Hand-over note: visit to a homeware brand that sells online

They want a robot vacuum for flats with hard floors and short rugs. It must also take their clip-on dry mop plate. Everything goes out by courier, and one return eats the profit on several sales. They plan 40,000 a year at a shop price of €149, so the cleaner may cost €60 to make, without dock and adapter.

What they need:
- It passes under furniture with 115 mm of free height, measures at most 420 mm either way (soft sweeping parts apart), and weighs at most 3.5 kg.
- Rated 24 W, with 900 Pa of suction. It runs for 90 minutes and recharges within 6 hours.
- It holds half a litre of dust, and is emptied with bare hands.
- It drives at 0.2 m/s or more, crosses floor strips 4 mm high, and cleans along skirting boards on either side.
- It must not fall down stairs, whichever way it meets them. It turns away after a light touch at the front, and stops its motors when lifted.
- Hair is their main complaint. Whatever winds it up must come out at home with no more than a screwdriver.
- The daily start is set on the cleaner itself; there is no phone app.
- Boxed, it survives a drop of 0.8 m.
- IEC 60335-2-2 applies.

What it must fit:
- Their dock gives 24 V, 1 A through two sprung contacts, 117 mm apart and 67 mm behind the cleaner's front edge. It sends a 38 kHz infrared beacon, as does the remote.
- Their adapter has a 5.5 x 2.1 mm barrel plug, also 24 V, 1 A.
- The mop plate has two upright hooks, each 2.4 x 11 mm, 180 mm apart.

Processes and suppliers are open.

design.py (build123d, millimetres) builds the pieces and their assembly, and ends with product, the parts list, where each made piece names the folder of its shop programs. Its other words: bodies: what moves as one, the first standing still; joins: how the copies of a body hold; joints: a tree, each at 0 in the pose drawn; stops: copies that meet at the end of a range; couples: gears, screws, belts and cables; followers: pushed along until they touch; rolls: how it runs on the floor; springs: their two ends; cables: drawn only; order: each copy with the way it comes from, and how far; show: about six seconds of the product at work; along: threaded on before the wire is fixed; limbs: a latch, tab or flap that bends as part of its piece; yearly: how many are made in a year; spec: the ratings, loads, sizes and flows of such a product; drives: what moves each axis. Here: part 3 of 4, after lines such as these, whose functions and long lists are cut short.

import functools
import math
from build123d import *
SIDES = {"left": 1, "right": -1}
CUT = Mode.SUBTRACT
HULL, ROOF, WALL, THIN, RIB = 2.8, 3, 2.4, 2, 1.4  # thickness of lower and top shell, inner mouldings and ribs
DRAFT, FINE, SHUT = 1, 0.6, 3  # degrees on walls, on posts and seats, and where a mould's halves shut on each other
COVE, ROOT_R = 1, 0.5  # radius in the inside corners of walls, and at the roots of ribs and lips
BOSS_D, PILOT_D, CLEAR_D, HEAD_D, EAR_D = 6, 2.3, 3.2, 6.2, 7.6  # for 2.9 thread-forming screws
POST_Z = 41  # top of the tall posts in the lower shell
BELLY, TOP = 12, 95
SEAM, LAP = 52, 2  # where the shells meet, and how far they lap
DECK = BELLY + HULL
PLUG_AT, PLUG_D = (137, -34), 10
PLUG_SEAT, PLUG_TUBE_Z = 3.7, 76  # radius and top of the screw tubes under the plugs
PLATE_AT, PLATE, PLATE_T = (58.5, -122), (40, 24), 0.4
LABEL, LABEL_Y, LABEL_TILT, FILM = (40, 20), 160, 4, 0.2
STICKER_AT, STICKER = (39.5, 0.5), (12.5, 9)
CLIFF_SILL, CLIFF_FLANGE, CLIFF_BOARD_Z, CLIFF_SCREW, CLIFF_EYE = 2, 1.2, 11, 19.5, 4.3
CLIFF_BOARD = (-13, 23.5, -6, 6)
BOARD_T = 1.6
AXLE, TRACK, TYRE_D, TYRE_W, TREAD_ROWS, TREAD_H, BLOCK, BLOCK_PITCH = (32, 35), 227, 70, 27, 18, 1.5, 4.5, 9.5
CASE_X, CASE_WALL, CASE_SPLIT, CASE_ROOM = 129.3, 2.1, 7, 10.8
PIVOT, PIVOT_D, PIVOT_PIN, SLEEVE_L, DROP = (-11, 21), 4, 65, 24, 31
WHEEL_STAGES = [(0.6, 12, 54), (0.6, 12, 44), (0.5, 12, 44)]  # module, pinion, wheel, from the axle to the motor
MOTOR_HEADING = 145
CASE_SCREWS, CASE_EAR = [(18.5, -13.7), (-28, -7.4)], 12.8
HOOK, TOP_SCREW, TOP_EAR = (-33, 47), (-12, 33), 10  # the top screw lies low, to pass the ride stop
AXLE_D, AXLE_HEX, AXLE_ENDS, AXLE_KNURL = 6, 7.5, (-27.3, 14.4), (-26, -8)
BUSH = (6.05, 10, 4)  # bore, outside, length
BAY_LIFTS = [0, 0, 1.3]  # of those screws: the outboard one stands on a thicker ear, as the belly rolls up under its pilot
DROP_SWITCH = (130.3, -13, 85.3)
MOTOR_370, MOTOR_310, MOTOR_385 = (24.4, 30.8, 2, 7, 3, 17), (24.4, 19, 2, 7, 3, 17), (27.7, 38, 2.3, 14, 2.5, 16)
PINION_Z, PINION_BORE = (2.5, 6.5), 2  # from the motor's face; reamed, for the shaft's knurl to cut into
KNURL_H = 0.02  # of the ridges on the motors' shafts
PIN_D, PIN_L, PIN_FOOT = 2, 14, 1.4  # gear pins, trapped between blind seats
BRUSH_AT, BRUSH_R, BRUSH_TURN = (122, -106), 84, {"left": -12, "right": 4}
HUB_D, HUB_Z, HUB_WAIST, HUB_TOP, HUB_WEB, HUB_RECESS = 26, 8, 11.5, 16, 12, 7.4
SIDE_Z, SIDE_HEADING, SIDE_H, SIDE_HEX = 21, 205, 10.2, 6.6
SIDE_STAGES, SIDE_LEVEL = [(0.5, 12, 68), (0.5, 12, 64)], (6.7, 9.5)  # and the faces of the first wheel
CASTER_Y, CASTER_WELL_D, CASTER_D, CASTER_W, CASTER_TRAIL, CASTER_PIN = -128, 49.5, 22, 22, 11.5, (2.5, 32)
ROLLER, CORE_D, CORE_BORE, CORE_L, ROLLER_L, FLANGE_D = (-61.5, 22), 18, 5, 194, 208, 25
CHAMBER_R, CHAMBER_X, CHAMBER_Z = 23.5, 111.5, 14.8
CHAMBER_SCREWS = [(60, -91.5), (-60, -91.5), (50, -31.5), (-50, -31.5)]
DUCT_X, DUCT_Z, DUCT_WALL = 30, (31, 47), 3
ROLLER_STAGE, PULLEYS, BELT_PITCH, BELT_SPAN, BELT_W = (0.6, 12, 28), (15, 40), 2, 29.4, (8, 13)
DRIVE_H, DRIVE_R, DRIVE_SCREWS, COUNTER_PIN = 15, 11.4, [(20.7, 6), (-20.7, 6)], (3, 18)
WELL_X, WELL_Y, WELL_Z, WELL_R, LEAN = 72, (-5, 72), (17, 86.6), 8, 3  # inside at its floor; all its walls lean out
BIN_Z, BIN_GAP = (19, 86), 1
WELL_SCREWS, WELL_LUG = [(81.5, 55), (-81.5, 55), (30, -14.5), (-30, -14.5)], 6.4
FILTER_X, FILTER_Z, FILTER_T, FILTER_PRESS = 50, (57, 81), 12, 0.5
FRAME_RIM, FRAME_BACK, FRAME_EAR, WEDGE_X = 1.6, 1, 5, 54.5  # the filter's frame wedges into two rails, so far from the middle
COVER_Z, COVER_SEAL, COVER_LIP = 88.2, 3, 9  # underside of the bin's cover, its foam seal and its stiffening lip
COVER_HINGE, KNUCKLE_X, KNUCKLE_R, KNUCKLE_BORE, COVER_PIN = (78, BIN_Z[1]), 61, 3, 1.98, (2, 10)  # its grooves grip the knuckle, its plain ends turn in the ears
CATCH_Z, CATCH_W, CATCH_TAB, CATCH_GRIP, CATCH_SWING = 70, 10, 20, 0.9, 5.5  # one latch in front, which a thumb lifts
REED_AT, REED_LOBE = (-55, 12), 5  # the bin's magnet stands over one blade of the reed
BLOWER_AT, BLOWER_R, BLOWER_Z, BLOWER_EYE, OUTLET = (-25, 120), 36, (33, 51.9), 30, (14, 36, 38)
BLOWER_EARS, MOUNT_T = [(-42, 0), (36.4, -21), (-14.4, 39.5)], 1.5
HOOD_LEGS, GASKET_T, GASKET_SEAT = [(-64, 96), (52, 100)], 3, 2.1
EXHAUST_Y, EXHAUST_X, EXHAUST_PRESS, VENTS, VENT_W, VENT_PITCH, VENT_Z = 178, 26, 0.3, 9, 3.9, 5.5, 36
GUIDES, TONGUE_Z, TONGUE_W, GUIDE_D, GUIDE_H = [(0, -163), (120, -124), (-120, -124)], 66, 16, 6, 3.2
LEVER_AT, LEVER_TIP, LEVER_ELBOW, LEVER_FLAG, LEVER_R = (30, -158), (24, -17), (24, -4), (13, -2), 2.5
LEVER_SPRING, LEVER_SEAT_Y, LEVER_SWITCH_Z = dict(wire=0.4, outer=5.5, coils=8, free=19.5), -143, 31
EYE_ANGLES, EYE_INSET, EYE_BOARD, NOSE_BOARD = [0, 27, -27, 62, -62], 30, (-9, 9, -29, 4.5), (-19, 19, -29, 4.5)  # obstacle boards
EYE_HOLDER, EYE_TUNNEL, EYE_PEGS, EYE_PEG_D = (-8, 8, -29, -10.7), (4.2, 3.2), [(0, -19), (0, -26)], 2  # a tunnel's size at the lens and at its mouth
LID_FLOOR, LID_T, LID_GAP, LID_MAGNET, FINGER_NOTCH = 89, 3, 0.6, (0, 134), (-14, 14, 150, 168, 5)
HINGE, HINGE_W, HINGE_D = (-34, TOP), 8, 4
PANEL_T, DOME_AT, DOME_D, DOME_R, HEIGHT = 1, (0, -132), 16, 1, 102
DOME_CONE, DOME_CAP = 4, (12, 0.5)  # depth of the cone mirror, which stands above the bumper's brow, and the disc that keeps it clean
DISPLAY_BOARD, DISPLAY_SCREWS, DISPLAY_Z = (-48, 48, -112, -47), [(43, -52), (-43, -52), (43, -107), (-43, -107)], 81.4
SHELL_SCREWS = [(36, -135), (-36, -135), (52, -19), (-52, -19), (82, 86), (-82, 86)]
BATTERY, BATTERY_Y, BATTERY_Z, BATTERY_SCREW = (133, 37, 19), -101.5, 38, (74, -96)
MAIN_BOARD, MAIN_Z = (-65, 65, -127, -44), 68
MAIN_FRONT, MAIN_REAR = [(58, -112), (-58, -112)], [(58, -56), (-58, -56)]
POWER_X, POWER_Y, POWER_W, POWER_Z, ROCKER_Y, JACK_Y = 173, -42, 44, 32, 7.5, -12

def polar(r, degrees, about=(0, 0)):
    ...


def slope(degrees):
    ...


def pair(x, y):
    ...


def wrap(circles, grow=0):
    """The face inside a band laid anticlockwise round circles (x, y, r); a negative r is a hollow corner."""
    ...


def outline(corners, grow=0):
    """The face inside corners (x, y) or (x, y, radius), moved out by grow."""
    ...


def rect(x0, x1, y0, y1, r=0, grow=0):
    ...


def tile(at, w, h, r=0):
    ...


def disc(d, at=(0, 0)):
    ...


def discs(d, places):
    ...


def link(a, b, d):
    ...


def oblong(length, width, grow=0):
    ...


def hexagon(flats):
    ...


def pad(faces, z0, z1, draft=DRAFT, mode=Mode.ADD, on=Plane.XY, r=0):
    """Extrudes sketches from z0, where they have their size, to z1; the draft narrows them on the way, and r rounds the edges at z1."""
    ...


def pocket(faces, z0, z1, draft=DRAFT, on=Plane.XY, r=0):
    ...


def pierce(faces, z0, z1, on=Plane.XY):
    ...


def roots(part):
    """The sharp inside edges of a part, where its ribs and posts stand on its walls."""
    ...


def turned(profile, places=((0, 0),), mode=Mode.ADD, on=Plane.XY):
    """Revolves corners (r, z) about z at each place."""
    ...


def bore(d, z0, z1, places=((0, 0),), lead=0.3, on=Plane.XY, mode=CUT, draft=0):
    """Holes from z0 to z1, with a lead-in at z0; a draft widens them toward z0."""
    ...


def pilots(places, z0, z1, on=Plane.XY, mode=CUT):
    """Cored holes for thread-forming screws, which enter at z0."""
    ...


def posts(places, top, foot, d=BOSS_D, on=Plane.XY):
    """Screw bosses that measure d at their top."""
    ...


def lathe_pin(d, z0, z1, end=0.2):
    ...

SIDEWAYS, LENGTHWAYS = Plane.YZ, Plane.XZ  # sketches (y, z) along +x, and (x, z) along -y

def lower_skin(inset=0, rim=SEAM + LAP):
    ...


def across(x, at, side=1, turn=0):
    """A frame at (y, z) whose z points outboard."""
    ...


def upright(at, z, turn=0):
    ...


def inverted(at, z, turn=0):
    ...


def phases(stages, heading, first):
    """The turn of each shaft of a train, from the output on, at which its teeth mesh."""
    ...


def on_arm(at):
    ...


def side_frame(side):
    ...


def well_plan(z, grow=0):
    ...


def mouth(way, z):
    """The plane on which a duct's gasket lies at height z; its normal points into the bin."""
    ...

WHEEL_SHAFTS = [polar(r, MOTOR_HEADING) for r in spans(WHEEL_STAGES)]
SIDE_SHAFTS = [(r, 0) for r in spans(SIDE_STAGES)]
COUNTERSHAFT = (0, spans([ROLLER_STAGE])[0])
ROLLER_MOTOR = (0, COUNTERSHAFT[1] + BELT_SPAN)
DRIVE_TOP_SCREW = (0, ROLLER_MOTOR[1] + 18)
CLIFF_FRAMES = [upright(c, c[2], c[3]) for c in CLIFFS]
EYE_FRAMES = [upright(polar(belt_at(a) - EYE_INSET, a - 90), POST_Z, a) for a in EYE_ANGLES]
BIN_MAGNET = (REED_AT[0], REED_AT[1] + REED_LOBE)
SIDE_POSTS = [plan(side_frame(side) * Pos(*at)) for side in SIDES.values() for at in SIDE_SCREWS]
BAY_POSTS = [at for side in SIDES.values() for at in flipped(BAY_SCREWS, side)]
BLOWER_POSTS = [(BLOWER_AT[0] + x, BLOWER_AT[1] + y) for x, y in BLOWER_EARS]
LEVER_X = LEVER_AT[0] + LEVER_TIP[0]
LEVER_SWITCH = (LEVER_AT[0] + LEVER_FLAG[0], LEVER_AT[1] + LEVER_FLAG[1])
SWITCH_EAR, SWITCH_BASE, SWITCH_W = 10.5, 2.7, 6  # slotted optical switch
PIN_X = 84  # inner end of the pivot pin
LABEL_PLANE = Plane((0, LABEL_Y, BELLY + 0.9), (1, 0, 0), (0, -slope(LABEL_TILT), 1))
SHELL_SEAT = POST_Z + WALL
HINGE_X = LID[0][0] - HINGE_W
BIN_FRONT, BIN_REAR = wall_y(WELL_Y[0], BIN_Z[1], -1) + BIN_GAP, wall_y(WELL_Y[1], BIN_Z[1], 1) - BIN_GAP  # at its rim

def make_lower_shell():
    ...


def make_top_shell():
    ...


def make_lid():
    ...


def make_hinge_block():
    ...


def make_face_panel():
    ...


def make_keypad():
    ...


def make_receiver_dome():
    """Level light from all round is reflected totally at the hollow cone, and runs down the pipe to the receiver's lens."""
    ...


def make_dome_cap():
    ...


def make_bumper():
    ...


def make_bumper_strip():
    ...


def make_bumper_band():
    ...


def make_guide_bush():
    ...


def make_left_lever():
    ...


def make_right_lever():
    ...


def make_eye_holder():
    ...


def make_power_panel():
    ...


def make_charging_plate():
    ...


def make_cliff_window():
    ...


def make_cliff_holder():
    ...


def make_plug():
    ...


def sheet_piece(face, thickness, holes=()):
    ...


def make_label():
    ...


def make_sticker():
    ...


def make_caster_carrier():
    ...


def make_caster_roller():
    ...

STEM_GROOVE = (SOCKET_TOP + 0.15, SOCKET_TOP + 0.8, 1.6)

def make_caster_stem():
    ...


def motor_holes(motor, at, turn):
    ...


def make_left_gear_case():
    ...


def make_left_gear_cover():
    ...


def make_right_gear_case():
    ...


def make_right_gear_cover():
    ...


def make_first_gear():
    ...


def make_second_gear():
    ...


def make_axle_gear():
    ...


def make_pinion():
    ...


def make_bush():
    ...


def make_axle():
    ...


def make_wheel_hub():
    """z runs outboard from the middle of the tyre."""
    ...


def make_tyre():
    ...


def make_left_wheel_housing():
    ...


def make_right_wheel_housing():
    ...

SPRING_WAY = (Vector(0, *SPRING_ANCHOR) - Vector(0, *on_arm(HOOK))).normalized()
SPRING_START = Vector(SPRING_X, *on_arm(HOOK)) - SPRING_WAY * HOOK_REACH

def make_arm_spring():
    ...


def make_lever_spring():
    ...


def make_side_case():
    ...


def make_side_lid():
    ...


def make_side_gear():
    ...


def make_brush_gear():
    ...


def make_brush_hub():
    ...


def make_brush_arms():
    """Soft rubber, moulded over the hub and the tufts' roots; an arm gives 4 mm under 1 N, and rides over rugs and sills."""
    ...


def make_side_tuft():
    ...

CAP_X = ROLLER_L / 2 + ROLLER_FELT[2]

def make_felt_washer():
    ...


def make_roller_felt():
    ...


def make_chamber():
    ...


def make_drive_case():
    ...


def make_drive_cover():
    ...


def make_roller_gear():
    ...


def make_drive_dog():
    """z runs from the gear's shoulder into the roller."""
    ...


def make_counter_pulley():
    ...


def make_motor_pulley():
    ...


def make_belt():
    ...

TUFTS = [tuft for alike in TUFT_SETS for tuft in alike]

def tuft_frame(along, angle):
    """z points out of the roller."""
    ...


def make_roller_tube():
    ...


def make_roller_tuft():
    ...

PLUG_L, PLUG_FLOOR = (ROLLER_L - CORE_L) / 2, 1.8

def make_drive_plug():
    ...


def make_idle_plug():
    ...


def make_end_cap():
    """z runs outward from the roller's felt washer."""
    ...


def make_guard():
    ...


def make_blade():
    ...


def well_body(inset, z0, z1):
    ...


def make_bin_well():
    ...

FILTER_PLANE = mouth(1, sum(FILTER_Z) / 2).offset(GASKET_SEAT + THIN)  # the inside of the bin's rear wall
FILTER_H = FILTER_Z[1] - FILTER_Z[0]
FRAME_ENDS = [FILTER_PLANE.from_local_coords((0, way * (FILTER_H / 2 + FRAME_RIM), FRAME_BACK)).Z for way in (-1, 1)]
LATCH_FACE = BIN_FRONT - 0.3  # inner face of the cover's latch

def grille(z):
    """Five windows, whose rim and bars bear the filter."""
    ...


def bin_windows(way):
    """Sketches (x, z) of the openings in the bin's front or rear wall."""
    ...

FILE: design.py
def make_bin():
    (z0, z1), (y, z), floor = BIN_Z, COVER_HINGE, BIN_Z[0] + THIN
    with BuildPart() as box:
        well_body(-BIN_GAP, z0, z1)
        fillet(box.edges().group_by(Axis.Z)[0], 3)
        ear = wrap([(y, z, KNUCKLE_R), (BIN_REAR - 1.5, z - 0.5, 0), (BIN_REAR - 1.5, z - 9, 0)])
        for x in (s * KNUCKLE_X + way * (COVER_PIN[1] - THIN) / 2 for s in SIDES.values() for way in (1, -1)):
            pad(ear, x - THIN / 2, x + THIN / 2, 0, on=SIDEWAYS)
        pierce(disc(COVER_PIN[0] + 0.15, COVER_HINGE), -WELL_X, WELL_X, SIDEWAYS)
        nib = LATCH_FACE - CATCH_GRIP
        pad(outline([(BIN_FRONT + 1.5, CATCH_Z + 0.05), (nib, CATCH_Z + 0.05), (nib, CATCH_Z + 0.6), (BIN_FRONT + 1.5, CATCH_Z + 5)]), -CATCH_W / 2, CATCH_W / 2, 0, on=SIDEWAYS)
        pocket(well_plan(z1, -BIN_GAP - THIN), z1, floor, LEAN, r=COVE)
        with BuildPart():  # rails, which close on the rear wall as they go down, and the ribs that the filter's frame stands on
            face = FILTER_PLANE.from_local_coords((0, 0, FRAME_EAR))
            front, x, tip = face.Y + (face.Z - floor) * slope(FINE), WEDGE_X - 0.1, FILTER_X + FRAME_RIM
            for inner, back in ((tip, front), (x, y)):
                pad([rect(s * inner, s * (x + 2.6), front - 2.6, back) for s in SIDES.values()], floor, FILTER_Z[1], FINE)
            pad([rect(s * 27.5, s * 29.5, front - 0.5, y) for s in SIDES.values()], floor, FRAME_ENDS[0], FINE)
            pad(well_plan(z1, -BIN_GAP - THIN / 2), z1, floor, LEAN, Mode.INTERSECT)
        in_seat = lambda edge: (edge @ 0.5).Z > floor + COVE and abs(abs((edge @ 0.5).X) - x) < 1 and (edge @ 0.5).Y < front + 1  # the frame's wedges fill this corner
        fillet([edge for edge in roots(box.part).filter_by_position(Axis.Z, z0, FILTER_Z[0]) if not in_seat(edge)], ROOT_R)
        for way in (1, -1):
            pierce(bin_windows(way), -sum(WELL_Y) / 2, -way * 100, LENGTHWAYS)
        posts([BIN_MAGNET], floor + 3, z0 + 1, 9)
        bore(6.05, floor + 3, floor, [BIN_MAGNET])
    return box.part


def latch_window():
    return pad(rect(-CATCH_W / 2 - 0.4, CATCH_W / 2 + 0.4, CATCH_Z, CATCH_Z + 4), -LATCH_FACE - 0.5, -LATCH_FACE + 4, 0, Mode.PRIVATE, LENGTHWAYS)[0]


def make_bin_cover():
    z, top, middle, rim = COVER_Z, COVER_Z + THIN, sum(WELL_Y) / 2, BIN_Z[1]
    (y, axis), r, face, bend = COVER_HINGE, KNUCKLE_R, LATCH_FACE, CATCH_Z - 2.4
    knuckle = [(BIN_REAR - 1, top), (BIN_REAR - 1, z), (y - r, z), (y - r, axis - r, r), (y + r, axis - r), (y + r, top, 1.9)]
    latch = [(face + 1, z), (face + 1, top), (face - 1.7, top, 1), (face - 1.5, bend + 0.5), (face - 3.9, bend - 2.7), (face - 2.8, bend - 3.6), (face, bend), (face + 0.2, z)]
    lip, grips = BIN_GAP + GASKET_WEB + ROOT_R, [(0, middle - 19), (0, middle + 5)]
    with BuildPart() as cover:
        pad(well_plan(rim, -BIN_GAP), z, top, 0)
        with BuildPart():  # lip, cut back where it holds the filter's frame down
            pad(well_plan(rim, -lip), z, z - COVER_LIP)
            pocket(well_plan(rim, -lip - THIN), z - COVER_LIP, z, FINE)
            pocket(rect(-WEDGE_X - 5, WEDGE_X + 5, middle, 90), z - COVER_LIP, FRAME_ENDS[1] + 0.4)
        pad([tile(at, 44, 20, 7) for at in grips], z + 1, z - 12, LEAN, r=COVE + THIN)
        underside = lambda: cover.faces().filter_by(Axis.Z).filter_by_position(Axis.Z, z - 0.1, z + 0.1).sort_by(SortBy.AREA)
        fillet(underside()[-1].edges(), COVE)
        fillet(underside()[0].inner_wires().edges(), ROOT_R)
        pocket([tile(at, 40, 16, 5) for at in grips], top, z - 10, LEAN, r=COVE)
        for x in (KNUCKLE_X, -KNUCKLE_X):
            half = COVER_PIN[1] / 2 - THIN - 0.2
            pad(outline(knuckle), x - half, x + half, 0, on=SIDEWAYS)
        pierce(disc(KNUCKLE_BORE, COVER_HINGE), -WELL_X, WELL_X, SIDEWAYS)
        pad(outline(latch), -CATCH_TAB / 2, CATCH_TAB / 2, 0, on=SIDEWAYS)
        add(latch_window(), mode=CUT)
    return cover.part


def make_cover_seal():
    return sheet_piece(well_plan(BIN_Z[1], -BIN_GAP), COVER_SEAL, [well_plan(BIN_Z[1], -BIN_GAP - GASKET_WEB)])


FILTER_FRONT = FILTER_T - FILTER_PRESS


def make_filter_frame():
    """It lifts out by its tab, with mesh and filter; its wedges, and the suction, press the filter's rim on the bin's rear wall."""
    window, grid, high = lambda grow: rect(-FILTER_X, FILTER_X, -FILTER_H / 2, FILTER_H / 2, 2, grow), FILTER_FRONT + MESH[2], FILTER_H / 2 - 2
    rise = high * slope(LEAN + FINE)
    with BuildPart() as frame:
        pad(window(FRAME_RIM), FRAME_BACK, grid + 1.6)
        pad(outline([(-high, FRAME_BACK), (high, FRAME_BACK), (high - 0.1, FRAME_EAR + rise), (0.1 - high, FRAME_EAR - rise)]), -WEDGE_X, WEDGE_X, 0, on=SIDEWAYS)
        pad(tile((0, 0), 2 * WEDGE_X, 2 * FILTER_H), FRAME_BACK, grid + 2, DRAFT, Mode.INTERSECT)
        pad(tile((0, FILTER_H / 2), 24, 1.8), grid + 1, grid + 7)
        pocket(window(-1.3), FRAME_BACK, grid, FINE)
        pierce(grille(0), FRAME_BACK, grid + 1.6)
    return frame.part


def make_filter():
    """Pleated paper in a foam rim, which the frame squeezes by a quarter; it stands proud of the frame, to seal and to be gripped."""
    x, y = FILTER_X - 0.8, FILTER_H / 2 - 0.8
    folds = [(-x + 1.5 + (2 * x - 3) * k / 32, 0.6 + (k % 2) * (FILTER_T - 2.4)) for k in range(33)]
    with BuildPart() as element:
        pad(rect(-x, x, -y, y, 1.2), 0, FILTER_T, FINE)
        pierce(rect(-x + 2, x - 2, -y + 2, y - 2), 0, FILTER_T)
        pad(outline(folds + [(u, v + 1.2) for u, v in folds[::-1]]), -y + 1, y - 1, 0, on=LENGTHWAYS)
    return element.part


MESH, FLAP = (2 * FILTER_X - 3, FILTER_H - 3, 0.3), (2 * DUCT_X + 6, DUCT_Z[1] - DUCT_Z[0] + 12, 0.5)


def make_mesh():
    return sheet_piece(tile((0, 0), *MESH[:2], 1), MESH[2])


def make_inlet_flap():
    return sheet_piece(tile((0, 0), *FLAP[:2], 2), FLAP[2])


GASKETS = {"inlet": (2 * DUCT_X, DUCT_Z[1] - DUCT_Z[0]), "outlet": (2 * FILTER_X, FILTER_H)}  # their openings
GASKET_WEB = 3.2


def gasket(kind):
    w, h = GASKETS[kind]
    return sheet_piece(tile((0, 0), w + 2 * GASKET_WEB, h + 2 * GASKET_WEB, 5), GASKET_T, [tile((0, 0), w, h, 2)])


def make_inlet_gasket():
    return gasket("inlet")


def make_outlet_gasket():
    return gasket("outlet")


EYE_GASKET, MOUNT, BATTERY_PAD, EXHAUST_FOAM = (44, BLOWER_EYE), (10, CLEAR_D), (100, 24, 2), (2 * EXHAUST_X - 1.6, 21, 6)


def make_blower_gasket():
    return sheet_piece(disc(EYE_GASKET[0]), GASKET_T, [disc(EYE_GASKET[1])])


def make_blower_mount():
    return sheet_piece(disc(MOUNT[0]), MOUNT_T, [disc(MOUNT[1])])


def make_battery_pad():
    return sheet_piece(tile((0, 0), *BATTERY_PAD[:2], 3), BATTERY_PAD[2])


def make_exhaust_foam():
    return sheet_piece(tile((0, 0), *EXHAUST_FOAM[:2], 1), EXHAUST_FOAM[2])


HOOD_Z = (FILTER_Z[0] - DUCT_WALL, FILTER_Z[1] + DUCT_WALL)


def hood_plan(grow):
    x, y = BLOWER_AT
    return outline([(-FILTER_X - 0.2, 50), (FILTER_X + 0.2, 50), (FILTER_X - 0.2, 88, 8), (x + 14, y + 21, 14), (-FILTER_X + 1.6, y + 21, 18)], grow)


def hood_bore():
    with BuildPart() as room:
        pad(hood_plan(0), HOOD_Z[0], HOOD_Z[1], 0)
        pad(rect(-70, 70, FILTER_Z[0] - 0.25, FILTER_Z[1] + 0.25), -50, -150, FINE, Mode.INTERSECT, LENGTHWAYS)
        fillet([edge for face in room.faces().sort_by(SortBy.AREA)[-2:] for edge in face.edges().sort_by(Axis.Y)[1:]], DUCT_WALL / 2)
    return room.part


def make_hood():
    z0, z1 = HOOD_Z
    with BuildPart() as hood:
        pad(hood_plan(DUCT_WALL + 0.2), z0, z1, r=1.5 * DUCT_WALL)
        split(bisect_by=mouth(1, sum(FILTER_Z) / 2), keep=Keep.BOTTOM)
        pad([link(at, (at[0] * 0.6, at[1] - 2), 12) for at in HOOD_LEGS], z0, z0 + WALL)
        posts(HOOD_LEGS, POST_Z, z0 + 1, 9.2)
        add(hood_bore(), mode=CUT)
        pocket(disc(BLOWER_EYE, BLOWER_AT), z0 - 1, FILTER_Z[0] + 2)
        turned([(0, POST_Z), (CLEAR_D / 2, POST_Z), (CLEAR_D / 2, SHELL_SEAT), (HEAD_D / 2, SHELL_SEAT), (HEAD_D / 2 + 0.2, z0 + WALL), (0, z0 + WALL)], HOOD_LEGS, CUT)
    return hood.part


OUTLET_SIZE = (OUTLET[1] - OUTLET[0], BLOWER_Z[1] - BLOWER_Z[0])
EXHAUST_START = BLOWER_AT[1] + OUTLET[2] - 4
EXHAUST_FRAME = Plane((0, EXHAUST_START, sum(BLOWER_Z) / 2), (1, 0, 0), (0, 1, 0)).location


def exhaust_sections(grow):
    """z runs from the blower's outlet to the vents; the wall thins toward its lip."""
    (w, h), length = OUTLET_SIZE, EXHAUST_Y - EXHAUST_START
    rows = [(0, w - 0.5, grow), (4, w - 0.4, grow), (length - 7, 2 * EXHAUST_X - 3.7, grow), (length, 2 * EXHAUST_X - 3.5, grow), (length + 12, 2 * EXHAUST_X - 3.2, grow * 0.75)]
    return [Pos(0, 0, z) * tile((0, 0), width + 2 * wall, h + 2 * wall - 0.5 + z * 0.03, 0.5 + wall) for z, width, wall in rows]


def make_exhaust_duct():
    """A soft boot, stretched over the blower's outlet; its lip presses on the tail's wall all round the vents."""
    with BuildPart() as duct:
        loft(exhaust_sections(1.7), ruled=True)
        loft(exhaust_sections(0), ruled=True, mode=CUT)
        add(lower_skin(HULL - EXHAUST_PRESS, SEAM + LAP + 0.5).moved(EXHAUST_FRAME.inverse()), mode=Mode.INTERSECT)
    return duct.part

def lead_notch():
    """The way for the battery's lead."""
    return pad(tile((BATTERY[0] / 2 + 1.5, BATTERY_Y - 8), 5, 10), POST_Z, POST_Z + 13, SHUT, Mode.PRIVATE)


def make_battery_cover():
    (w, d, h), (x, y) = BATTERY, BATTERY_SCREW
    roof = BATTERY_Z + h + BATTERY_PAD[2] * 0.7
    body = lambda grow: rect(-w / 2, w / 2, BATTERY_Y - d / 2, BATTERY_Y + d / 2, 2, grow)
    with BuildPart() as cover:
        pad(body(2.4), POST_Z, roof + THIN, FINE, r=COVE + THIN)
        pad([link((s * x, y), (s * (x - 7), y), EAR_D) for s in SIDES.values()], POST_Z, POST_Z + WALL)
        posts(MAIN_FRONT, MAIN_Z, roof + 1)
        pocket(body(0.5), POST_Z, roof, FINE, r=COVE)
        add(lead_notch(), mode=CUT)
        pierce(discs(CLEAR_D, pair(x, y)), POST_Z, POST_Z + WALL)
        pilots(MAIN_FRONT, MAIN_Z, roof + 1)
    return cover.part


# ---------------------------------------------------------------- bare boards

BOARDS = {"main": (MAIN_BOARD, MAIN_FRONT + MAIN_REAR), "display": (DISPLAY_BOARD, DISPLAY_SCREWS), "cliff": (CLIFF_BOARD, [(CLIFF_SCREW, 0)]), "obstacle": (EYE_BOARD, [(0, 0)]),
          "nose": (NOSE_BOARD, [(0, 0)])}
BOARD_R, PEG_HOLE, BOARD_PEGS = 2, EYE_PEG_D + 0.1, {"obstacle": EYE_PEGS, "nose": EYE_PEGS}


def board(kind):
    size, holes = BOARDS[kind]
    return sheet_piece(rect(*size, BOARD_R), BOARD_T, discs(CLEAR_D, holes) + discs(PEG_HOLE, BOARD_PEGS.get(kind, [])))


def make_main_board():
    return board("main")


def make_display_board():
    return board("display")


def make_cliff_board():
    return board("cliff")


def make_obstacle_board():
    return board("obstacle")


def make_nose_board():
    return board("nose")


# ---------------------------------------------------------------- bought parts

def pan_screw(d, length, head, high, point):
    with BuildPart() as screw:
        turned([(0, -length), (point[0] / 2, -length), (d / 2, point[1] - length), (d / 2, 0), (head / 2, 0), (head / 2, high * 0.55), (head * 0.3, high), (0, high)])
        pocket([tile((0, 0), head * 0.5, 0.7), tile((0, 0), 0.7, head * 0.5)], high, high - 1.2, 0)
    return screw.part


def make_tapping_screw(length):
    return pan_screw(2.9, length, 5.5, 2.4, (0.6, 2.3))


def make_machine_screw(d, length):
    return pan_screw(d, length, *{3: (5.6, 2.4), 2.5: (5, 2.1)}[d], (0.76 * d, 0.35))


def make_pin(d, length):
    with BuildPart() as pin:
        turned(lathe_pin(d, 0, length))
    return pin.part


def make_e_clip():
    with BuildPart() as clip:
        pad(disc(7), 0, 0.6, 0)
        pierce([disc(3.2), outline([(0, -1.35), (4, -1.5), (4, 1.5), (0, 1.35)])], 0, 0.6)
    return clip.part


def make_motor_can(motor, encoder=False):
    """The mounting face is at z = 0, the shaft points along +z."""
    d, length, shaft, _, screw, _ = motor
    nose = 5 if screw < 3 else 3.2
    with BuildPart() as can:
        turned([(0, 1.7), (nose, 1.7), (nose, 0), (d / 2, 0, 0.8), (d / 2, -length, 0.5), (3.2, -length), (3.2, -length - 1.5), (0, -length - 1.5)])
        pad([tile(at, 0.5, 2) for at in pair(d / 2 - 3, 0)], -length, -length - 3, 0)  # terminals
        if encoder:
            pad(disc(d - 1), -length - 1.5, -length - 2.7, 0)
            pad(tile((0, 8.5), 4, 3), -length - 2.7, -length - 5.5, 0)  # Hall sensor
        pierce(disc(shaft + 0.05), 2, -length - 3)
        pierce(discs(screw, motor_holes(motor, (0, 0), 0)), 0, -4)
    return can.part


def make_motor_rotor(motor, encoder=False):
    _, length, shaft, out, _, _ = motor
    with BuildPart() as rotor:
        turned(lathe_pin(shaft, -length - (6 if encoder else 1), out))
        with PolarLocations(0, 8):  # straight knurl
            add(Solid.revolve(Plane.XZ * rect(shaft / 4, shaft / 2 + KNURL_H, PINION_Z[0], out - 0.5), 12, Axis.Z))
        if encoder:
            pad(disc(12), -length - 3, -length - 5.6, 0)  # magnet disc
    return rotor.part


def motor_threads(motor):
    return [{"male": False, "d": motor[4], "pitch": {3: 0.5, 2.5: 0.45}[motor[4]], "from": [x, y, 0], "to": [x, y, -4]} for x, y in motor_holes(motor, (0, 0), 0)]


def make_blower_case():
    (z0, z1), (x0, x1, reach) = BLOWER_Z, OUTLET
    with BuildPart() as case:
        pad([disc(2 * BLOWER_R - 0.2), rect(x0, x1, 0, reach)], z0, z1, 0)
        pad([link(at, (at[0] * 0.7, at[1] * 0.7), 9) for at in BLOWER_EARS], z0, z0 + THIN, 0)
        pad(disc(30), z0, z0 - 12, 0)  # motor
        pad(tile((0, 0), 40, 34, 6), z0 - 12, z0 - 13.6, 0)  # its driver
        pierce([disc(2 * BLOWER_R - 3.2, (0, 0)), rect(x0 + 1.5, x1 - 1.5, 0, reach)], z0 + 1.5, z1 - 1.5)
        pierce(disc(BLOWER_EYE), z1 - 2, z1)
        pierce([disc(3.05), *discs(CLEAR_D, BLOWER_EARS)], z0 - 10, z0 + THIN)
    return case.part


def make_impeller():
    z0, z1 = BLOWER_Z[0] + 2.5, BLOWER_Z[1] - 2.3
    with BuildPart() as impeller:
        turned([(0, BLOWER_Z[0] - 9.8), (1.5, BLOWER_Z[0] - 9.8), (1.5, z0), (29, z0), (29, z0 + 1), (6, z0 + 1), (2, z0 + 6), (0, z0 + 6)])
        turned([(BLOWER_EYE / 2, z1), (29, z1), (29, z1 - 1), (BLOWER_EYE / 2, z1 - 1)])
        with PolarLocations(0, 9):
            pad(outline([polar(13, 0), polar(21, -22), polar(28.8, -48), polar(28.8, -45.5), polar(21.4, -19), polar(13.4, 4)]), z0 + 0.5, z1 - 0.5, 0)
    return impeller.part


def make_battery():
    w, d, h = BATTERY
    with BuildPart() as pack:
        pad(oblong(d, h), -w / 2, w / 2, 0, on=SIDEWAYS)
        fillet(pack.edges().filter_by(Axis.X, reverse=True), 1.5)
    return pack.part


def make_optical_switch():
    with BuildPart() as switch:
        pad([tile((0, 0), 13, SWITCH_W), link((6, 0), (SWITCH_EAR, 0), SWITCH_W)], 0, SWITCH_BASE, 0)
        pad([tile(at, 4, SWITCH_W) for at in pair(4.5, 0)], 0, 8.4, 0)
        pierce(disc(CLEAR_D, (SWITCH_EAR, 0)), 0, SWITCH_BASE)
    return switch.part


def make_reed_switch():
    return sheet_piece(tile((0, 0), 5, 16, 0.5), 2)


def make_receiver():
    with BuildPart() as receiver:
        pad(disc(DOME_D + 3), -1, 0, 0)
        pad(tile((0, 0), 5, 7, 0.5), 0, 2, 0)
        turned([(0, 2), (2.2, 2), (1.4, 3.4, 2), (0, 3.4)])  # its lens looks up
    return receiver.part


def make_rocker():
    with BuildPart() as rocker:
        pad(tile((0, 0), 21, 15), 0, 2, 0)
        pad(tile((0, 0), 19, 12.7), 0, -11, 0)
        pad([tile(at, 0.8, 4.8) for at in pair(3.5, 0)], -11, -17, 0)
        pad(outline([(-8.3, 2), (8.3, 2), (8.3, 5), (0, 3), (-8.3, 3)]), -5, 5, 0, on=LENGTHWAYS)
    return rocker.part


def make_jack():
    with BuildPart() as jack:
        turned([(0, -13), (3.25, -13), (3.25, -8), (4, -8), (4, 0), (5, 0), (5, 2), (2.85, 2), (2.85, -7), (1, -7), (1, 0), (0, 0)])
    return jack.part


def make_jack_nut():
    return sheet_piece(hexagon(13), 4, [disc(8)])


# ---------------------------------------------------------------- places of the copies

BOTH = list(SIDES.values())
WHEEL_TURNS = phases(WHEEL_STAGES, MOTOR_HEADING, 0)
DRIVE_TURNS = phases([ROLLER_STAGE], 90, 0)
ROLLER_FRAME, DRIVE_FRAME = across(0, ROLLER), across(CHAMBER_X, ROLLER)
CASTER_FRAME, BLOWER_FRAME = upright((0, CASTER_Y), 0), upright(BLOWER_AT, 0)
POWER_FRAME = across(POWER_X, (POWER_Y, (POWER_Z + SEAM) / 2))
INLET_PLANE, OUTLET_PLANE = mouth(-1, sum(DUCT_Z) / 2), mouth(1, sum(FILTER_Z) / 2)
FLAP_PLANE = mouth(-1, sum(DUCT_Z) / 2 + 3).offset(GASKET_SEAT + THIN)
SPRING_PLANES = [Plane((s * SPRING_START.X, SPRING_START.Y, SPRING_START.Z), SPRING_WAY.cross(Vector(1, 0, 0)), SPRING_WAY) for s in BOTH]
DROP_FRAMES = [inverted((s * DROP_SWITCH[0], DROP_SWITCH[1]), DROP_SWITCH[2] + SWITCH_BASE, 90 + s * 90) for s in BOTH]
BUMP_FRAMES = [upright((s * LEVER_SWITCH[0], LEVER_SWITCH[1]), LEVER_SWITCH_Z, 90 - s * 90) for s in BOTH]
FLIP = Rot(180, 0, 0)


def arm_at(side, at, out=0, turn=0):
    """A place on a suspension arm, so far outboard of its gear case's face."""
    return across(CASE_X + out, on_arm(at), side, turn)


def drive_at(at, out=0, turn=0):
    return DRIVE_FRAME * upright(at, out, turn)


def side_at(side, shaft):
    """A shaft of a side brush's gearbox, turned so that its teeth mesh."""
    frame, turn = side_frame(side), BRUSH_TURN["left" if side > 0 else "right"]
    return frame * upright(([(0, 0)] + SIDE_SHAFTS)[shaft], 0, phases(SIDE_STAGES, 0, turn - 90 - side * (SIDE_HEADING - 90))[shaft])


def brush_at(side):
    return side_at(side, 0) * Pos(0, 0, -SIDE_Z)


if __name__ == "__main__":
    screw, long_screw, m3_screw, m25_screw = make_tapping_screw(9.5), make_tapping_screw(13), make_machine_screw(3, 5), make_machine_screw(2.5, 5)
    bush, guide_bush, pinion, gear_pin, felt, magnet = make_bush(), make_guide_bush(), make_pinion(), make_pin(PIN_D, PIN_L), make_felt_washer(), make_pin(6, 3)
    plate, window, holder, cliff_board, obstacle_board, plug = make_charging_plate(), make_cliff_window(), make_cliff_holder(), make_cliff_board(), make_obstacle_board(), make_plug()
    hub, tyre, axle, axle_gear, second_gear, first_gear = make_wheel_hub(), make_tyre(), make_axle(), make_axle_gear(), make_second_gear(), make_first_gear()
    wheel_can, wheel_rotor, pivot_pin, arm_spring = make_motor_can(MOTOR_370, True), make_motor_rotor(MOTOR_370, True), make_pin(PIVOT_D, PIVOT_PIN), make_arm_spring()
    side_case, side_lid, side_gear, brush_gear, brush_hub, side_tuft = make_side_case(), make_side_lid(), make_side_gear(), make_brush_gear(), make_brush_hub(), make_side_tuft()
    side_can, side_rotor, roller_tuft, optical_switch = make_motor_can(MOTOR_310), make_motor_rotor(MOTOR_310), make_roller_tuft(), make_optical_switch()
    brush_arms, eye_holder, cover_pin = make_brush_arms(), make_eye_holder(), make_pin(*COVER_PIN)
    lever_spring, mount, hinge_block, roller_felt = make_lever_spring(), make_blower_mount(), make_hinge_block(), make_roller_felt()
    side_motor_z, side_flange = SIDE_H + THIN, SIDE_Z + SIDE_H + THIN
    assembly = Compound(children=[
        Location() * make_lower_shell(),  # Lower shell-1
        *[upright(at, BELLY) * plate for at in pair(*PLATE_AT)],  # Charging plate
        *[f * window for f in CLIFF_FRAMES],  # Cliff window
        *[f * holder for f in CLIFF_FRAMES],  # Cliff holder
        *[f * Pos(0, 0, CLIFF_BOARD_Z) * cliff_board for f in CLIFF_FRAMES],  # Cliff board
        *[f * Pos(CLIFF_SCREW, 0, CLIFF_BOARD_Z + BOARD_T) * screw for f in CLIFF_FRAMES],  # Cliff screw
        LABEL_PLANE.offset(-FILM).location * make_label(),  # Label-1
        upright(STICKER_AT, BELLY - FILM) * make_sticker(),  # Sticker-1
        *[upright(at, BELLY) * plug for at in pair(*PLUG_AT)],  # Plug
        CASTER_FRAME * make_caster_carrier(),  # Caster carrier-1
        CASTER_FRAME * make_caster_stem(),  # Caster stem-1
        across(0, (CASTER_Y - CASTER_TRAIL, CASTER_D / 2)) * make_caster_roller(),  # Caster roller-1
        across(-CASTER_PIN[1] / 2, (CASTER_Y - CASTER_TRAIL, CASTER_D / 2)) * make_pin(*CASTER_PIN),  # Caster pin-1
        upright((0, CASTER_Y), STEM_GROOVE[0] + 0.02) * make_e_clip(),  # Caster clip-1

        across(CASE_X, AXLE) * make_left_gear_case(),  # Left gear case-1
        across(CASE_X, AXLE) * make_left_gear_cover(),  # Left gear cover-1
        across(-CASE_X, AXLE) * make_right_gear_case(),  # Right gear case-1
        across(-CASE_X, AXLE) * make_right_gear_cover(),  # Right gear cover-1
        *[arm_at(s, at, CASE_EAR) * long_screw for s in BOTH for at in CASE_SCREWS],  # Gear case screw
        *[arm_at(s, TOP_SCREW, TOP_EAR) * screw for s in BOTH],  # Gear cover screw
        *[arm_at(s, (0, 0), out) * bush for s in BOTH for out in (THIN - BUSH[2], CASE_ROOM)],  # Bush
        *[arm_at(s, at, -PIN_FOOT) * gear_pin for s in BOTH for at in WHEEL_SHAFTS[:2]],  # Gear pin
        *[arm_at(s, WHEEL_SHAFTS[2], 0, MOTOR_HEADING) * wheel_can for s in BOTH],  # Wheel motor
        *[arm_at(s, WHEEL_SHAFTS[2]) * wheel_rotor for s in BOTH],  # Wheel rotor
        *[arm_at(s, at, THIN) * m3_screw for s in BOTH for at in motor_holes(MOTOR_370, WHEEL_SHAFTS[2], MOTOR_HEADING)],  # Motor screw
        *[arm_at(s, WHEEL_SHAFTS[2], 0, WHEEL_TURNS[3]) * pinion for s in BOTH],  # Pinion
        *[arm_at(s, WHEEL_SHAFTS[1], 0, WHEEL_TURNS[2]) * first_gear for s in BOTH],  # First gear
        *[arm_at(s, WHEEL_SHAFTS[0], 0, WHEEL_TURNS[1]) * second_gear for s in BOTH],  # Second gear
        *[arm_at(s, (0, 0)) * axle_gear for s in BOTH],  # Axle gear
        *[arm_at(s, (0, 0)) * axle for s in BOTH],  # Axle
        *[across(TRACK / 2, AXLE, s) * hub for s in BOTH],  # Wheel hub
        *[across(TRACK / 2, AXLE, s, -90) * tyre for s in BOTH],  # Tyre
        *[across(PIN_X, PIVOT, s) * pivot_pin for s in BOTH],  # Pivot pin
        Location() * make_left_wheel_housing(),  # Left wheel housing-1
        Location() * make_right_wheel_housing(),  # Right wheel housing-1
        *[upright(at, PIVOT[1] + WALL + lift) * screw for at, lift in zip(BAY_POSTS, BAY_LIFTS * 2)],  # Housing screw
        *[p.location * arm_spring for p in SPRING_PLANES],  # Arm spring
        *[f * optical_switch for f in DROP_FRAMES + BUMP_FRAMES],  # Optical switch
        *[f * screw for f in [d * Pos(SWITCH_EAR, 0) * FLIP for d in DROP_FRAMES] + [b * Pos(SWITCH_EAR, 0, SWITCH_BASE) for b in BUMP_FRAMES]],  # Switch screw

        *[side_frame(s) * side_case for s in BOTH],  # Side case
        *[side_frame(s) * side_lid for s in BOTH],  # Side lid
        *[upright(at, side_flange) * screw for at in SIDE_POSTS],  # Side case screw
        *[side_frame(s) * Pos(*SIDE_SHAFTS[0], -PIN_FOOT) * gear_pin for s in BOTH],  # Gear pin
        *[side_frame(s) * inverted(SIDE_SHAFTS[1], side_motor_z) * side_can for s in BOTH],  # Side motor
        *[side_frame(s) * inverted(SIDE_SHAFTS[1], side_motor_z) * side_rotor for s in BOTH],  # Side rotor
        *[side_frame(s) * inverted(at, SIDE_H) * m3_screw for s in BOTH for at in motor_holes(MOTOR_310, SIDE_SHAFTS[1], 0)],  # Motor screw
        *[side_at(s, 2) * inverted((0, 0), side_motor_z) * pinion for s in BOTH],  # Pinion
        *[side_at(s, 1) * side_gear for s in BOTH],  # Side gear
        *[side_at(s, 0) * brush_gear for s in BOTH],  # Brush gear
        *[brush_at(s) * Pos(0, 0, HUB_TOP) * felt for s in BOTH],  # Felt washer
        *[brush_at(s) * brush_hub for s in BOTH],  # Brush hub
        *[brush_at(s) * brush_arms for s in BOTH],  # Brush arms
        *[brush_at(s) * Rot(0, 0, 120 * k) * side_tuft for s in BOTH for k in range(3)],  # Side tuft
        *[brush_at(s) * inverted((0, 0), HUB_WEB - 1.8) * screw for s in BOTH],  # Brush screw

        Location() * make_chamber(),  # Chamber-1
        *[upright(at, ROLLER[1] + WALL) * screw for at in CHAMBER_SCREWS],  # Chamber screw
        DRIVE_FRAME * make_drive_case(),  # Drive case-1
        DRIVE_FRAME * make_drive_cover(),  # Drive cover-1
        *[drive_at(at, DRIVE_H + THIN) * screw for at in [DRIVE_TOP_SCREW] + DRIVE_SCREWS],  # Drive screw
        *[drive_at((0, 0), THIN - k * BUSH[2]) * bush for k in (2, 1)],  # Bush
        drive_at(COUNTERSHAFT, -PIN_FOOT) * make_pin(*COUNTER_PIN),  # Countershaft-1
        drive_at(ROLLER_MOTOR, 0, 90) * make_motor_can(MOTOR_385),  # Roller motor-1
        drive_at(ROLLER_MOTOR) * make_motor_rotor(MOTOR_385),  # Roller rotor-1
        *[drive_at(at, THIN) * m25_screw for at in motor_holes(MOTOR_385, ROLLER_MOTOR, 90)],  # Roller motor screw
        drive_at(ROLLER_MOTOR) * make_motor_pulley(),  # Motor pulley-1
        drive_at(COUNTERSHAFT, 0, DRIVE_TURNS[1]) * make_counter_pulley(),  # Counter pulley-1
        DRIVE_FRAME * make_belt(),  # Belt-1
        DRIVE_FRAME * make_roller_gear(),  # Roller gear-1
        Plane((ROLLER_L / 2, *ROLLER), (0, 1, 0), (-1, 0, 0)).location * make_drive_dog(),  # Drive dog-1
        ROLLER_FRAME * make_roller_tube(),  # Roller tube-1
        *[ROLLER_FRAME * tuft_frame(*t).location * roller_tuft for t in TUFTS],  # Roller tuft
        across(CORE_L / 2, ROLLER) * make_drive_plug(),  # Drive plug-1
        across(CORE_L / 2, ROLLER, -1) * make_idle_plug(),  # Idle plug-1
        across(CORE_L / 2 + PLUG_FLOOR, ROLLER, -1) * make_pin(AXLE_D, 10),  # Roller pin-1
        *[across(ROLLER_L / 2, ROLLER, s) * roller_felt for s in BOTH],  # Roller felt
        across(CAP_X, ROLLER, -1, 180) * make_end_cap(),  # End cap-1
        across(CAP_X, ROLLER, -1) * bush,  # Bush-7
        Location() * make_guard(),  # Guard-1
        Location() * make_blade(),  # Blade-1

        INLET_PLANE.location * make_inlet_gasket(),  # Inlet gasket-1
        Location() * make_bin_well(),  # Bin well-1
        *[upright(at, LID_FLOOR) * screw for at in WELL_SCREWS],  # Well screw
        upright(REED_AT, DECK) * make_reed_switch(),  # Reed switch-1
        Location() * make_bin(),  # Bin-1
        Location() * make_bin_cover(),  # Bin cover-1
        Pos(0, 0, COVER_Z - COVER_SEAL) * make_cover_seal(),  # Cover seal-1
        *[across(KNUCKLE_X - COVER_PIN[1] / 2, COVER_HINGE, s) * cover_pin for s in BOTH],  # Cover pin
        FLAP_PLANE.location * make_inlet_flap(),  # Inlet flap-1
        FILTER_PLANE.location * make_filter_frame(),  # Filter frame-1
        FILTER_PLANE.offset(FILTER_FRONT).location * make_mesh(),  # Mesh-1
        FILTER_PLANE.offset(-FILTER_PRESS).location * make_filter(),  # Filter-1
        *[upright(at, z) * magnet for at, z in [(BIN_MAGNET, BIN_Z[0] + THIN), (LID_MAGNET, LID_FLOOR - 3), (LID_MAGNET, LID_FLOOR + 0.2)]],  # Magnet
        OUTLET_PLANE.location * make_outlet_gasket(),  # Outlet gasket-1
        Location() * make_hood(),  # Hood-1
        *[upright(at, SHELL_SEAT) * screw for at in HOOD_LEGS],  # Hood screw
        upright(BLOWER_AT, BLOWER_Z[1]) * make_blower_gasket(),  # Blower gasket-1
        BLOWER_FRAME * make_blower_case(),  # Blower-1
        BLOWER_FRAME * make_impeller(),  # Impeller-1
        *[upright(at, z) * mount for z in (BLOWER_Z[0] - MOUNT_T, BLOWER_Z[0] + THIN) for at in BLOWER_POSTS],  # Blower mount
        *[upright(at, BLOWER_Z[0] + THIN + MOUNT_T - 0.25) * long_screw for at in BLOWER_POSTS],  # Blower screw
        EXHAUST_FRAME * make_exhaust_duct(),  # Exhaust duct-1
        EXHAUST_FRAME * Pos(0, 0, EXHAUST_Y - EXHAUST_START - EXHAUST_FOAM[2]) * make_exhaust_foam(),  # Exhaust foam-1

        upright((0, BATTERY_Y), BATTERY_Z + BATTERY[2] / 2) * make_battery(),  # Battery-1
        upright((0, BATTERY_Y), BATTERY_Z + BATTERY[2]) * make_battery_pad(),  # Battery pad-1
        Location() * make_battery_cover(),  # Battery cover-1
        *[upright(at, POST_Z + WALL) * screw for at in pair(*BATTERY_SCREW)],  # Battery screw
        Pos(0, 0, MAIN_Z) * make_main_board(),  # Main board-1
        *[upright(at, MAIN_Z + BOARD_T) * screw for at in MAIN_FRONT + MAIN_REAR],  # Board screw
        EYE_FRAMES[0] * make_nose_board(),  # Nose board-1
        *[f * obstacle_board for f in EYE_FRAMES[1:]],  # Obstacle board
        *[f * Pos(0, 0, BOARD_T) * eye_holder for f in EYE_FRAMES],  # Eye holder
        *[f * Pos(0, 0, BOARD_T) * screw for f in EYE_FRAMES],  # Obstacle screw
        POWER_FRAME * make_power_panel(),  # Power panel-1
        POWER_FRAME * Pos(ROCKER_Y, 0) * make_rocker(),  # Rocker switch-1
        POWER_FRAME * Pos(JACK_Y, 0) * make_jack(),  # Jack-1
        POWER_FRAME * upright((JACK_Y, 0), -THIN - 4) * make_jack_nut(),  # Jack nut-1

        upright(LEVER_AT, POST_Z) * make_left_lever(),  # Left lever-1
        upright((-LEVER_AT[0], LEVER_AT[1]), POST_Z) * make_right_lever(),  # Right lever-1
        *[Plane((x, y, POST_Z + 1.5), (1, 0, 0), (0, -1, 0)).location * lever_spring for x, y in pair(LEVER_X, LEVER_SEAT_Y)],  # Lever spring
        *[f * guide_bush for f in [upright(at, POST_Z) for at in pair(*LEVER_AT)] + [inverted(at, TONGUE_Z + GUIDE_H) for at in GUIDES]],  # Guide bush
        *[f * long_screw for f in [upright(at, POST_Z + GUIDE_H + 1.6) for at in pair(*LEVER_AT)] + [inverted(at, TONGUE_Z - 1.6) for at in GUIDES]],  # Guide screw
        Location() * make_bumper(),  # Bumper-1
        Location() * make_bumper_strip(),  # Bumper strip-1
        Location() * make_bumper_band(),  # Bumper band-1

        Location() * make_top_shell(),  # Top shell-1
        *[f * screw for f in [upright(at, SHELL_SEAT) for at in SHELL_SCREWS] + [inverted(at, PLUG_TUBE_Z - WALL) for at in pair(*PLUG_AT)]],  # Shell screw
        Pos(0, 0, TOP - PANEL_T) * make_face_panel(),  # Face panel-1
        *[inverted(at, TOP - PANEL_T + 1.2) * plug for at in SHELL_SCREWS[:2]],  # Top plug
        Location() * make_keypad(),  # Keypad-1
        Pos(0, 0, DISPLAY_Z) * make_display_board(),  # Display board-1
        *[inverted(at, DISPLAY_Z) * screw for at in DISPLAY_SCREWS],  # Display screw
        upright(DOME_AT, 0) * make_receiver_dome(),  # Receiver dome-1
        upright(DOME_AT, HEIGHT - DOME_CAP[1]) * make_dome_cap(),  # Dome cap-1
        upright(DOME_AT, TOP - PANEL_T - WALL - 1.2) * make_receiver(),  # Receiver-1
        Location() * make_lid(),  # Lid-1
        *[across(HINGE_X + 0.3, HINGE, s, 90 - s * 90) * hinge_block for s in BOTH],  # Hinge block
    ])


# ---------------------------------------------------------------- product

def copies(name, *numbers):
    """copies("Pin", 1, 4) is Pin-1 to Pin-4."""
    return [f"{name}-{k}" for k in range(numbers[0], numbers[-1] + 1)]


def made(name, material, finish, **more):
    return {name: {"folder": name.lower().replace(" ", "_"), "material": material, "finish": finish, **more}}


def motor(can, rotor, name, size, grams):
    return {can: {"bought": name, "finish": "zinc steel", "material": "steel", "grams": grams[0], "threads": motor_threads(size)},
            rotor: {"bought": name, "finish": "steel", "material": "steel", "grams": grams[1]}}


def put(names, way, travel, **more):
    return {"put": [names] if isinstance(names, str) else names, "from": list(way), "travel": travel, **more}


def group(name, first, *steps):
    return {"group": name, "steps": [{"put": [first] if isinstance(first, str) else first}, *steps]}


def hinge(name, on, moves, at, axis, **more):
    return {"name": name, "type": "hinge", "on": on, "moves": moves, "at": list(at), "axis": list(axis), **more}


def mesh(follows, drive, stage, follower, driver):
    return {"follows": follows, "drive": drive, "ratio": -stage[2] / stage[1], "between": [follower, driver]}


UP, DOWN, FRONT, REAR, LEFT, RIGHT = (0, 0, 1), (0, 0, -1), (0, -1, 0), (0, 1, 0), (1, 0, 0), (-1, 0, 0)
PALE, SILVER, BLACK, GREY, WHITE = "#d8d8d4 plastic", "#c4c7cb plastic", "#1b1a1b plastic", "#8f9092 plastic", "#f1efe6 plastic"
CHARCOAL, SMOKE, FOAM = "#2d2c2e plastic", "#2a2326 plastic", "#3a3a3a foam"
POM, PIECES = "acetal (POM)", {}
for names, material, finish in [
        (["Lower shell"], "ABS", PALE), (["Top shell", "Lid"], "ABS", SILVER), (["Bumper"], "ABS", BLACK),
        (["Left gear case", "Left gear cover", "Right gear case", "Right gear cover", "Wheel hub"], "ABS", GREY),
        (["Left wheel housing", "Right wheel housing", "Cliff holder", "Eye holder", "Chamber", "Drive case", "Drive cover", "Roller tube", "Drive plug", "Idle plug",
          "Bin well", "Hood", "Battery cover", "Power panel", "Caster carrier"], "ABS", BLACK),
        (["Guard", "Bin cover", "Filter frame"], "ABS", CHARCOAL), (["Brush hub"], "PP", CHARCOAL), (["Brush arms", "Exhaust duct"], "TPE", "#2d2c2e rubber"),
        (["Caster roller", "End cap", "Side case", "Side lid"], POM, CHARCOAL), (["Hinge block"], POM, SILVER),
        (["First gear", "Axle gear", "Side gear", "Roller gear", "Drive dog", "Motor pulley", "Left lever", "Right lever", "Guide bush"], POM, WHITE), (["Second gear", "Brush gear", "Counter pulley"], "PA6", WHITE),
        (["Cliff window"], "PC", "#77787a plastic"), (["Bumper band", "Receiver dome", "Dome cap", "Face panel"], "PC", SMOKE), (["Bin"], "SAN", "clear"),
        (["Tyre"], "TPU", "#26252a rubber"), (["Bumper strip", "Blade", "Inlet flap", "Blower mount"], "rubber EPDM", "black rubber"), (["Plug", "Keypad"], "silicone", "#c6c5c3 rubber"),
        (["Inlet gasket", "Outlet gasket", "Blower gasket", "Cover seal", "Battery pad", "Exhaust foam"], "foam", FOAM), (["Felt washer", "Roller felt"], "felt", "grey felt"),
        (["Label"], "PET", "white plastic"), (["Sticker"], "PET", "#e4e07a plastic"), (["Mesh"], "fabric", "white fabric"),
        (["Pinion"], "brass C360", "brass"), (["Bush"], "sintered bronze", "bronze"), (["Axle", "Caster stem"], "cold-heading steel C10C", "zinc steel"),
        (["Arm spring", "Lever spring"], "stainless steel 304", "stainless steel"), (["Main board", "Display board", "Cliff board", "Obstacle board", "Nose board"], "FR4", "green")]:
    for name in names:
        PIECES |= made(name, material, finish)
PIECES |= made("Top plug", "silicone", "#2a2326 rubber", folder="plug")
PIECES |= made("Charging plate", "brass C260", "nickel", set=True)
PIECES |= motor("Wheel motor", "Wheel rotor", "DC motor 370, 12 V 3 W, 4500 rpm, with knurled shaft and Hall encoder", MOTOR_370, (57, 3))
PIECES |= motor("Side motor", "Side rotor", "DC motor 310, 12 V 1 W, 4800 rpm, with knurled shaft", MOTOR_310, (29, 0.7))
PIECES |= motor("Roller motor", "Roller rotor", "DC motor 385, 12 V 7 W, 7100 rpm, with knurled shaft", MOTOR_385, (82, 1.7))
PIECES |= {name + " screw": {"bought": "TAPPING 2.9x9.5"} for name in
           ["Cliff", "Gear cover", "Housing", "Switch", "Side case", "Brush", "Chamber", "Drive", "Well", "Hood", "Battery", "Board", "Obstacle", "Shell", "Display"]}
# The motors' screws carry a locking patch
PIECES |= {name: {"bought": size} for name, size in {
    "Gear case screw": "TAPPING 2.9x13", "Guide screw": "TAPPING 2.9x13", "Blower screw": "TAPPING 2.9x13", "Motor screw": "ISO7045 M3x5", "Roller motor screw": "ISO7045 M2.5x5", "Gear pin": "ISO2338 2x14",
    "Pivot pin": "ISO2338 4x65", "Countershaft": "ISO2338 3x18", "Roller pin": "ISO2338 6x10", "Caster pin": "ISO2338 2.5x32", "Caster clip": "DIN6799 3.2", "Magnet": "MAGNET 6x3",
    "Rocker switch": "SWITCH rocker", "Jack": "JACK 5.5x2.1", "Jack nut": "ISO4035 M8x1"}.items()}
BLOWER = "brushless blower motor in its scroll, with driver, 14.4 V 10 W, 13000 rpm, 900 Pa"

PIECES |= {
    "Blower": {"bought": BLOWER, "finish": WHITE, "material": "ABS", "grams": 85},
    "Impeller": {"bought": BLOWER, "finish": WHITE, "material": "ABS", "grams": 30},
    "Battery": {"bought": "Li-ion battery pack 4 x 18650, 14.8 V 2200 mAh, with protection board and thermistor", "finish": "#1f5fc4 plastic", "material": "Li-ion cells", "grams": 200},
    "Belt": {"bought": "toothed belt 2GT-116, 5 wide", "finish": "black rubber", "material": "rubber", "grams": 1},
    "Cover pin": {"bought": "grooved pin ISO 8742 2 x 10, grooved in its middle third", "finish": "stainless steel", "material": "stainless steel", "grams": 0.25},
    "Filter": {"bought": "pleated paper filter in a foam rim, 98 x 22 x 12", "finish": "white paper", "material": "foam and filter paper", "grams": 6},
    "Optical switch": {"bought": "slotted optical switch, 5 mm gap, 3.3 V, with lead", "finish": BLACK, "material": "PC", "grams": 1},
    "Reed switch": {"bought": "flat reed switch 16 x 5, with lead", "finish": BLACK, "material": "ABS", "grams": 1},
    "Receiver": {"bought": "infrared receiver module 38 kHz, 3.3 V, with lead", "finish": BLACK, "material": "FR4", "grams": 2},
    "Side tuft": {"bought": "tuft of nylon bristles 0.2 x 63, fused at the root", "finish": "#d9d6cf plastic", "material": "PA6", "grams": 0.4, "flexible": True},
    "Roller tuft": {"bought": "tuft of nylon bristles 0.15 x 19, folded round a wire anchor", "finish": "#101010 plastic", "material": "PA6", "grams": 0.08, "flexible": True}}

BODIES, JOINS, JOINTS, COUPLES, STOPS, FOLLOWERS, SPRINGS, DRIVES, SUB_STEPS = {"frame": []}, [], [], [], [], [], [], [], []
ratio = lambda stages: math.prod(large / small for _, small, large in stages)
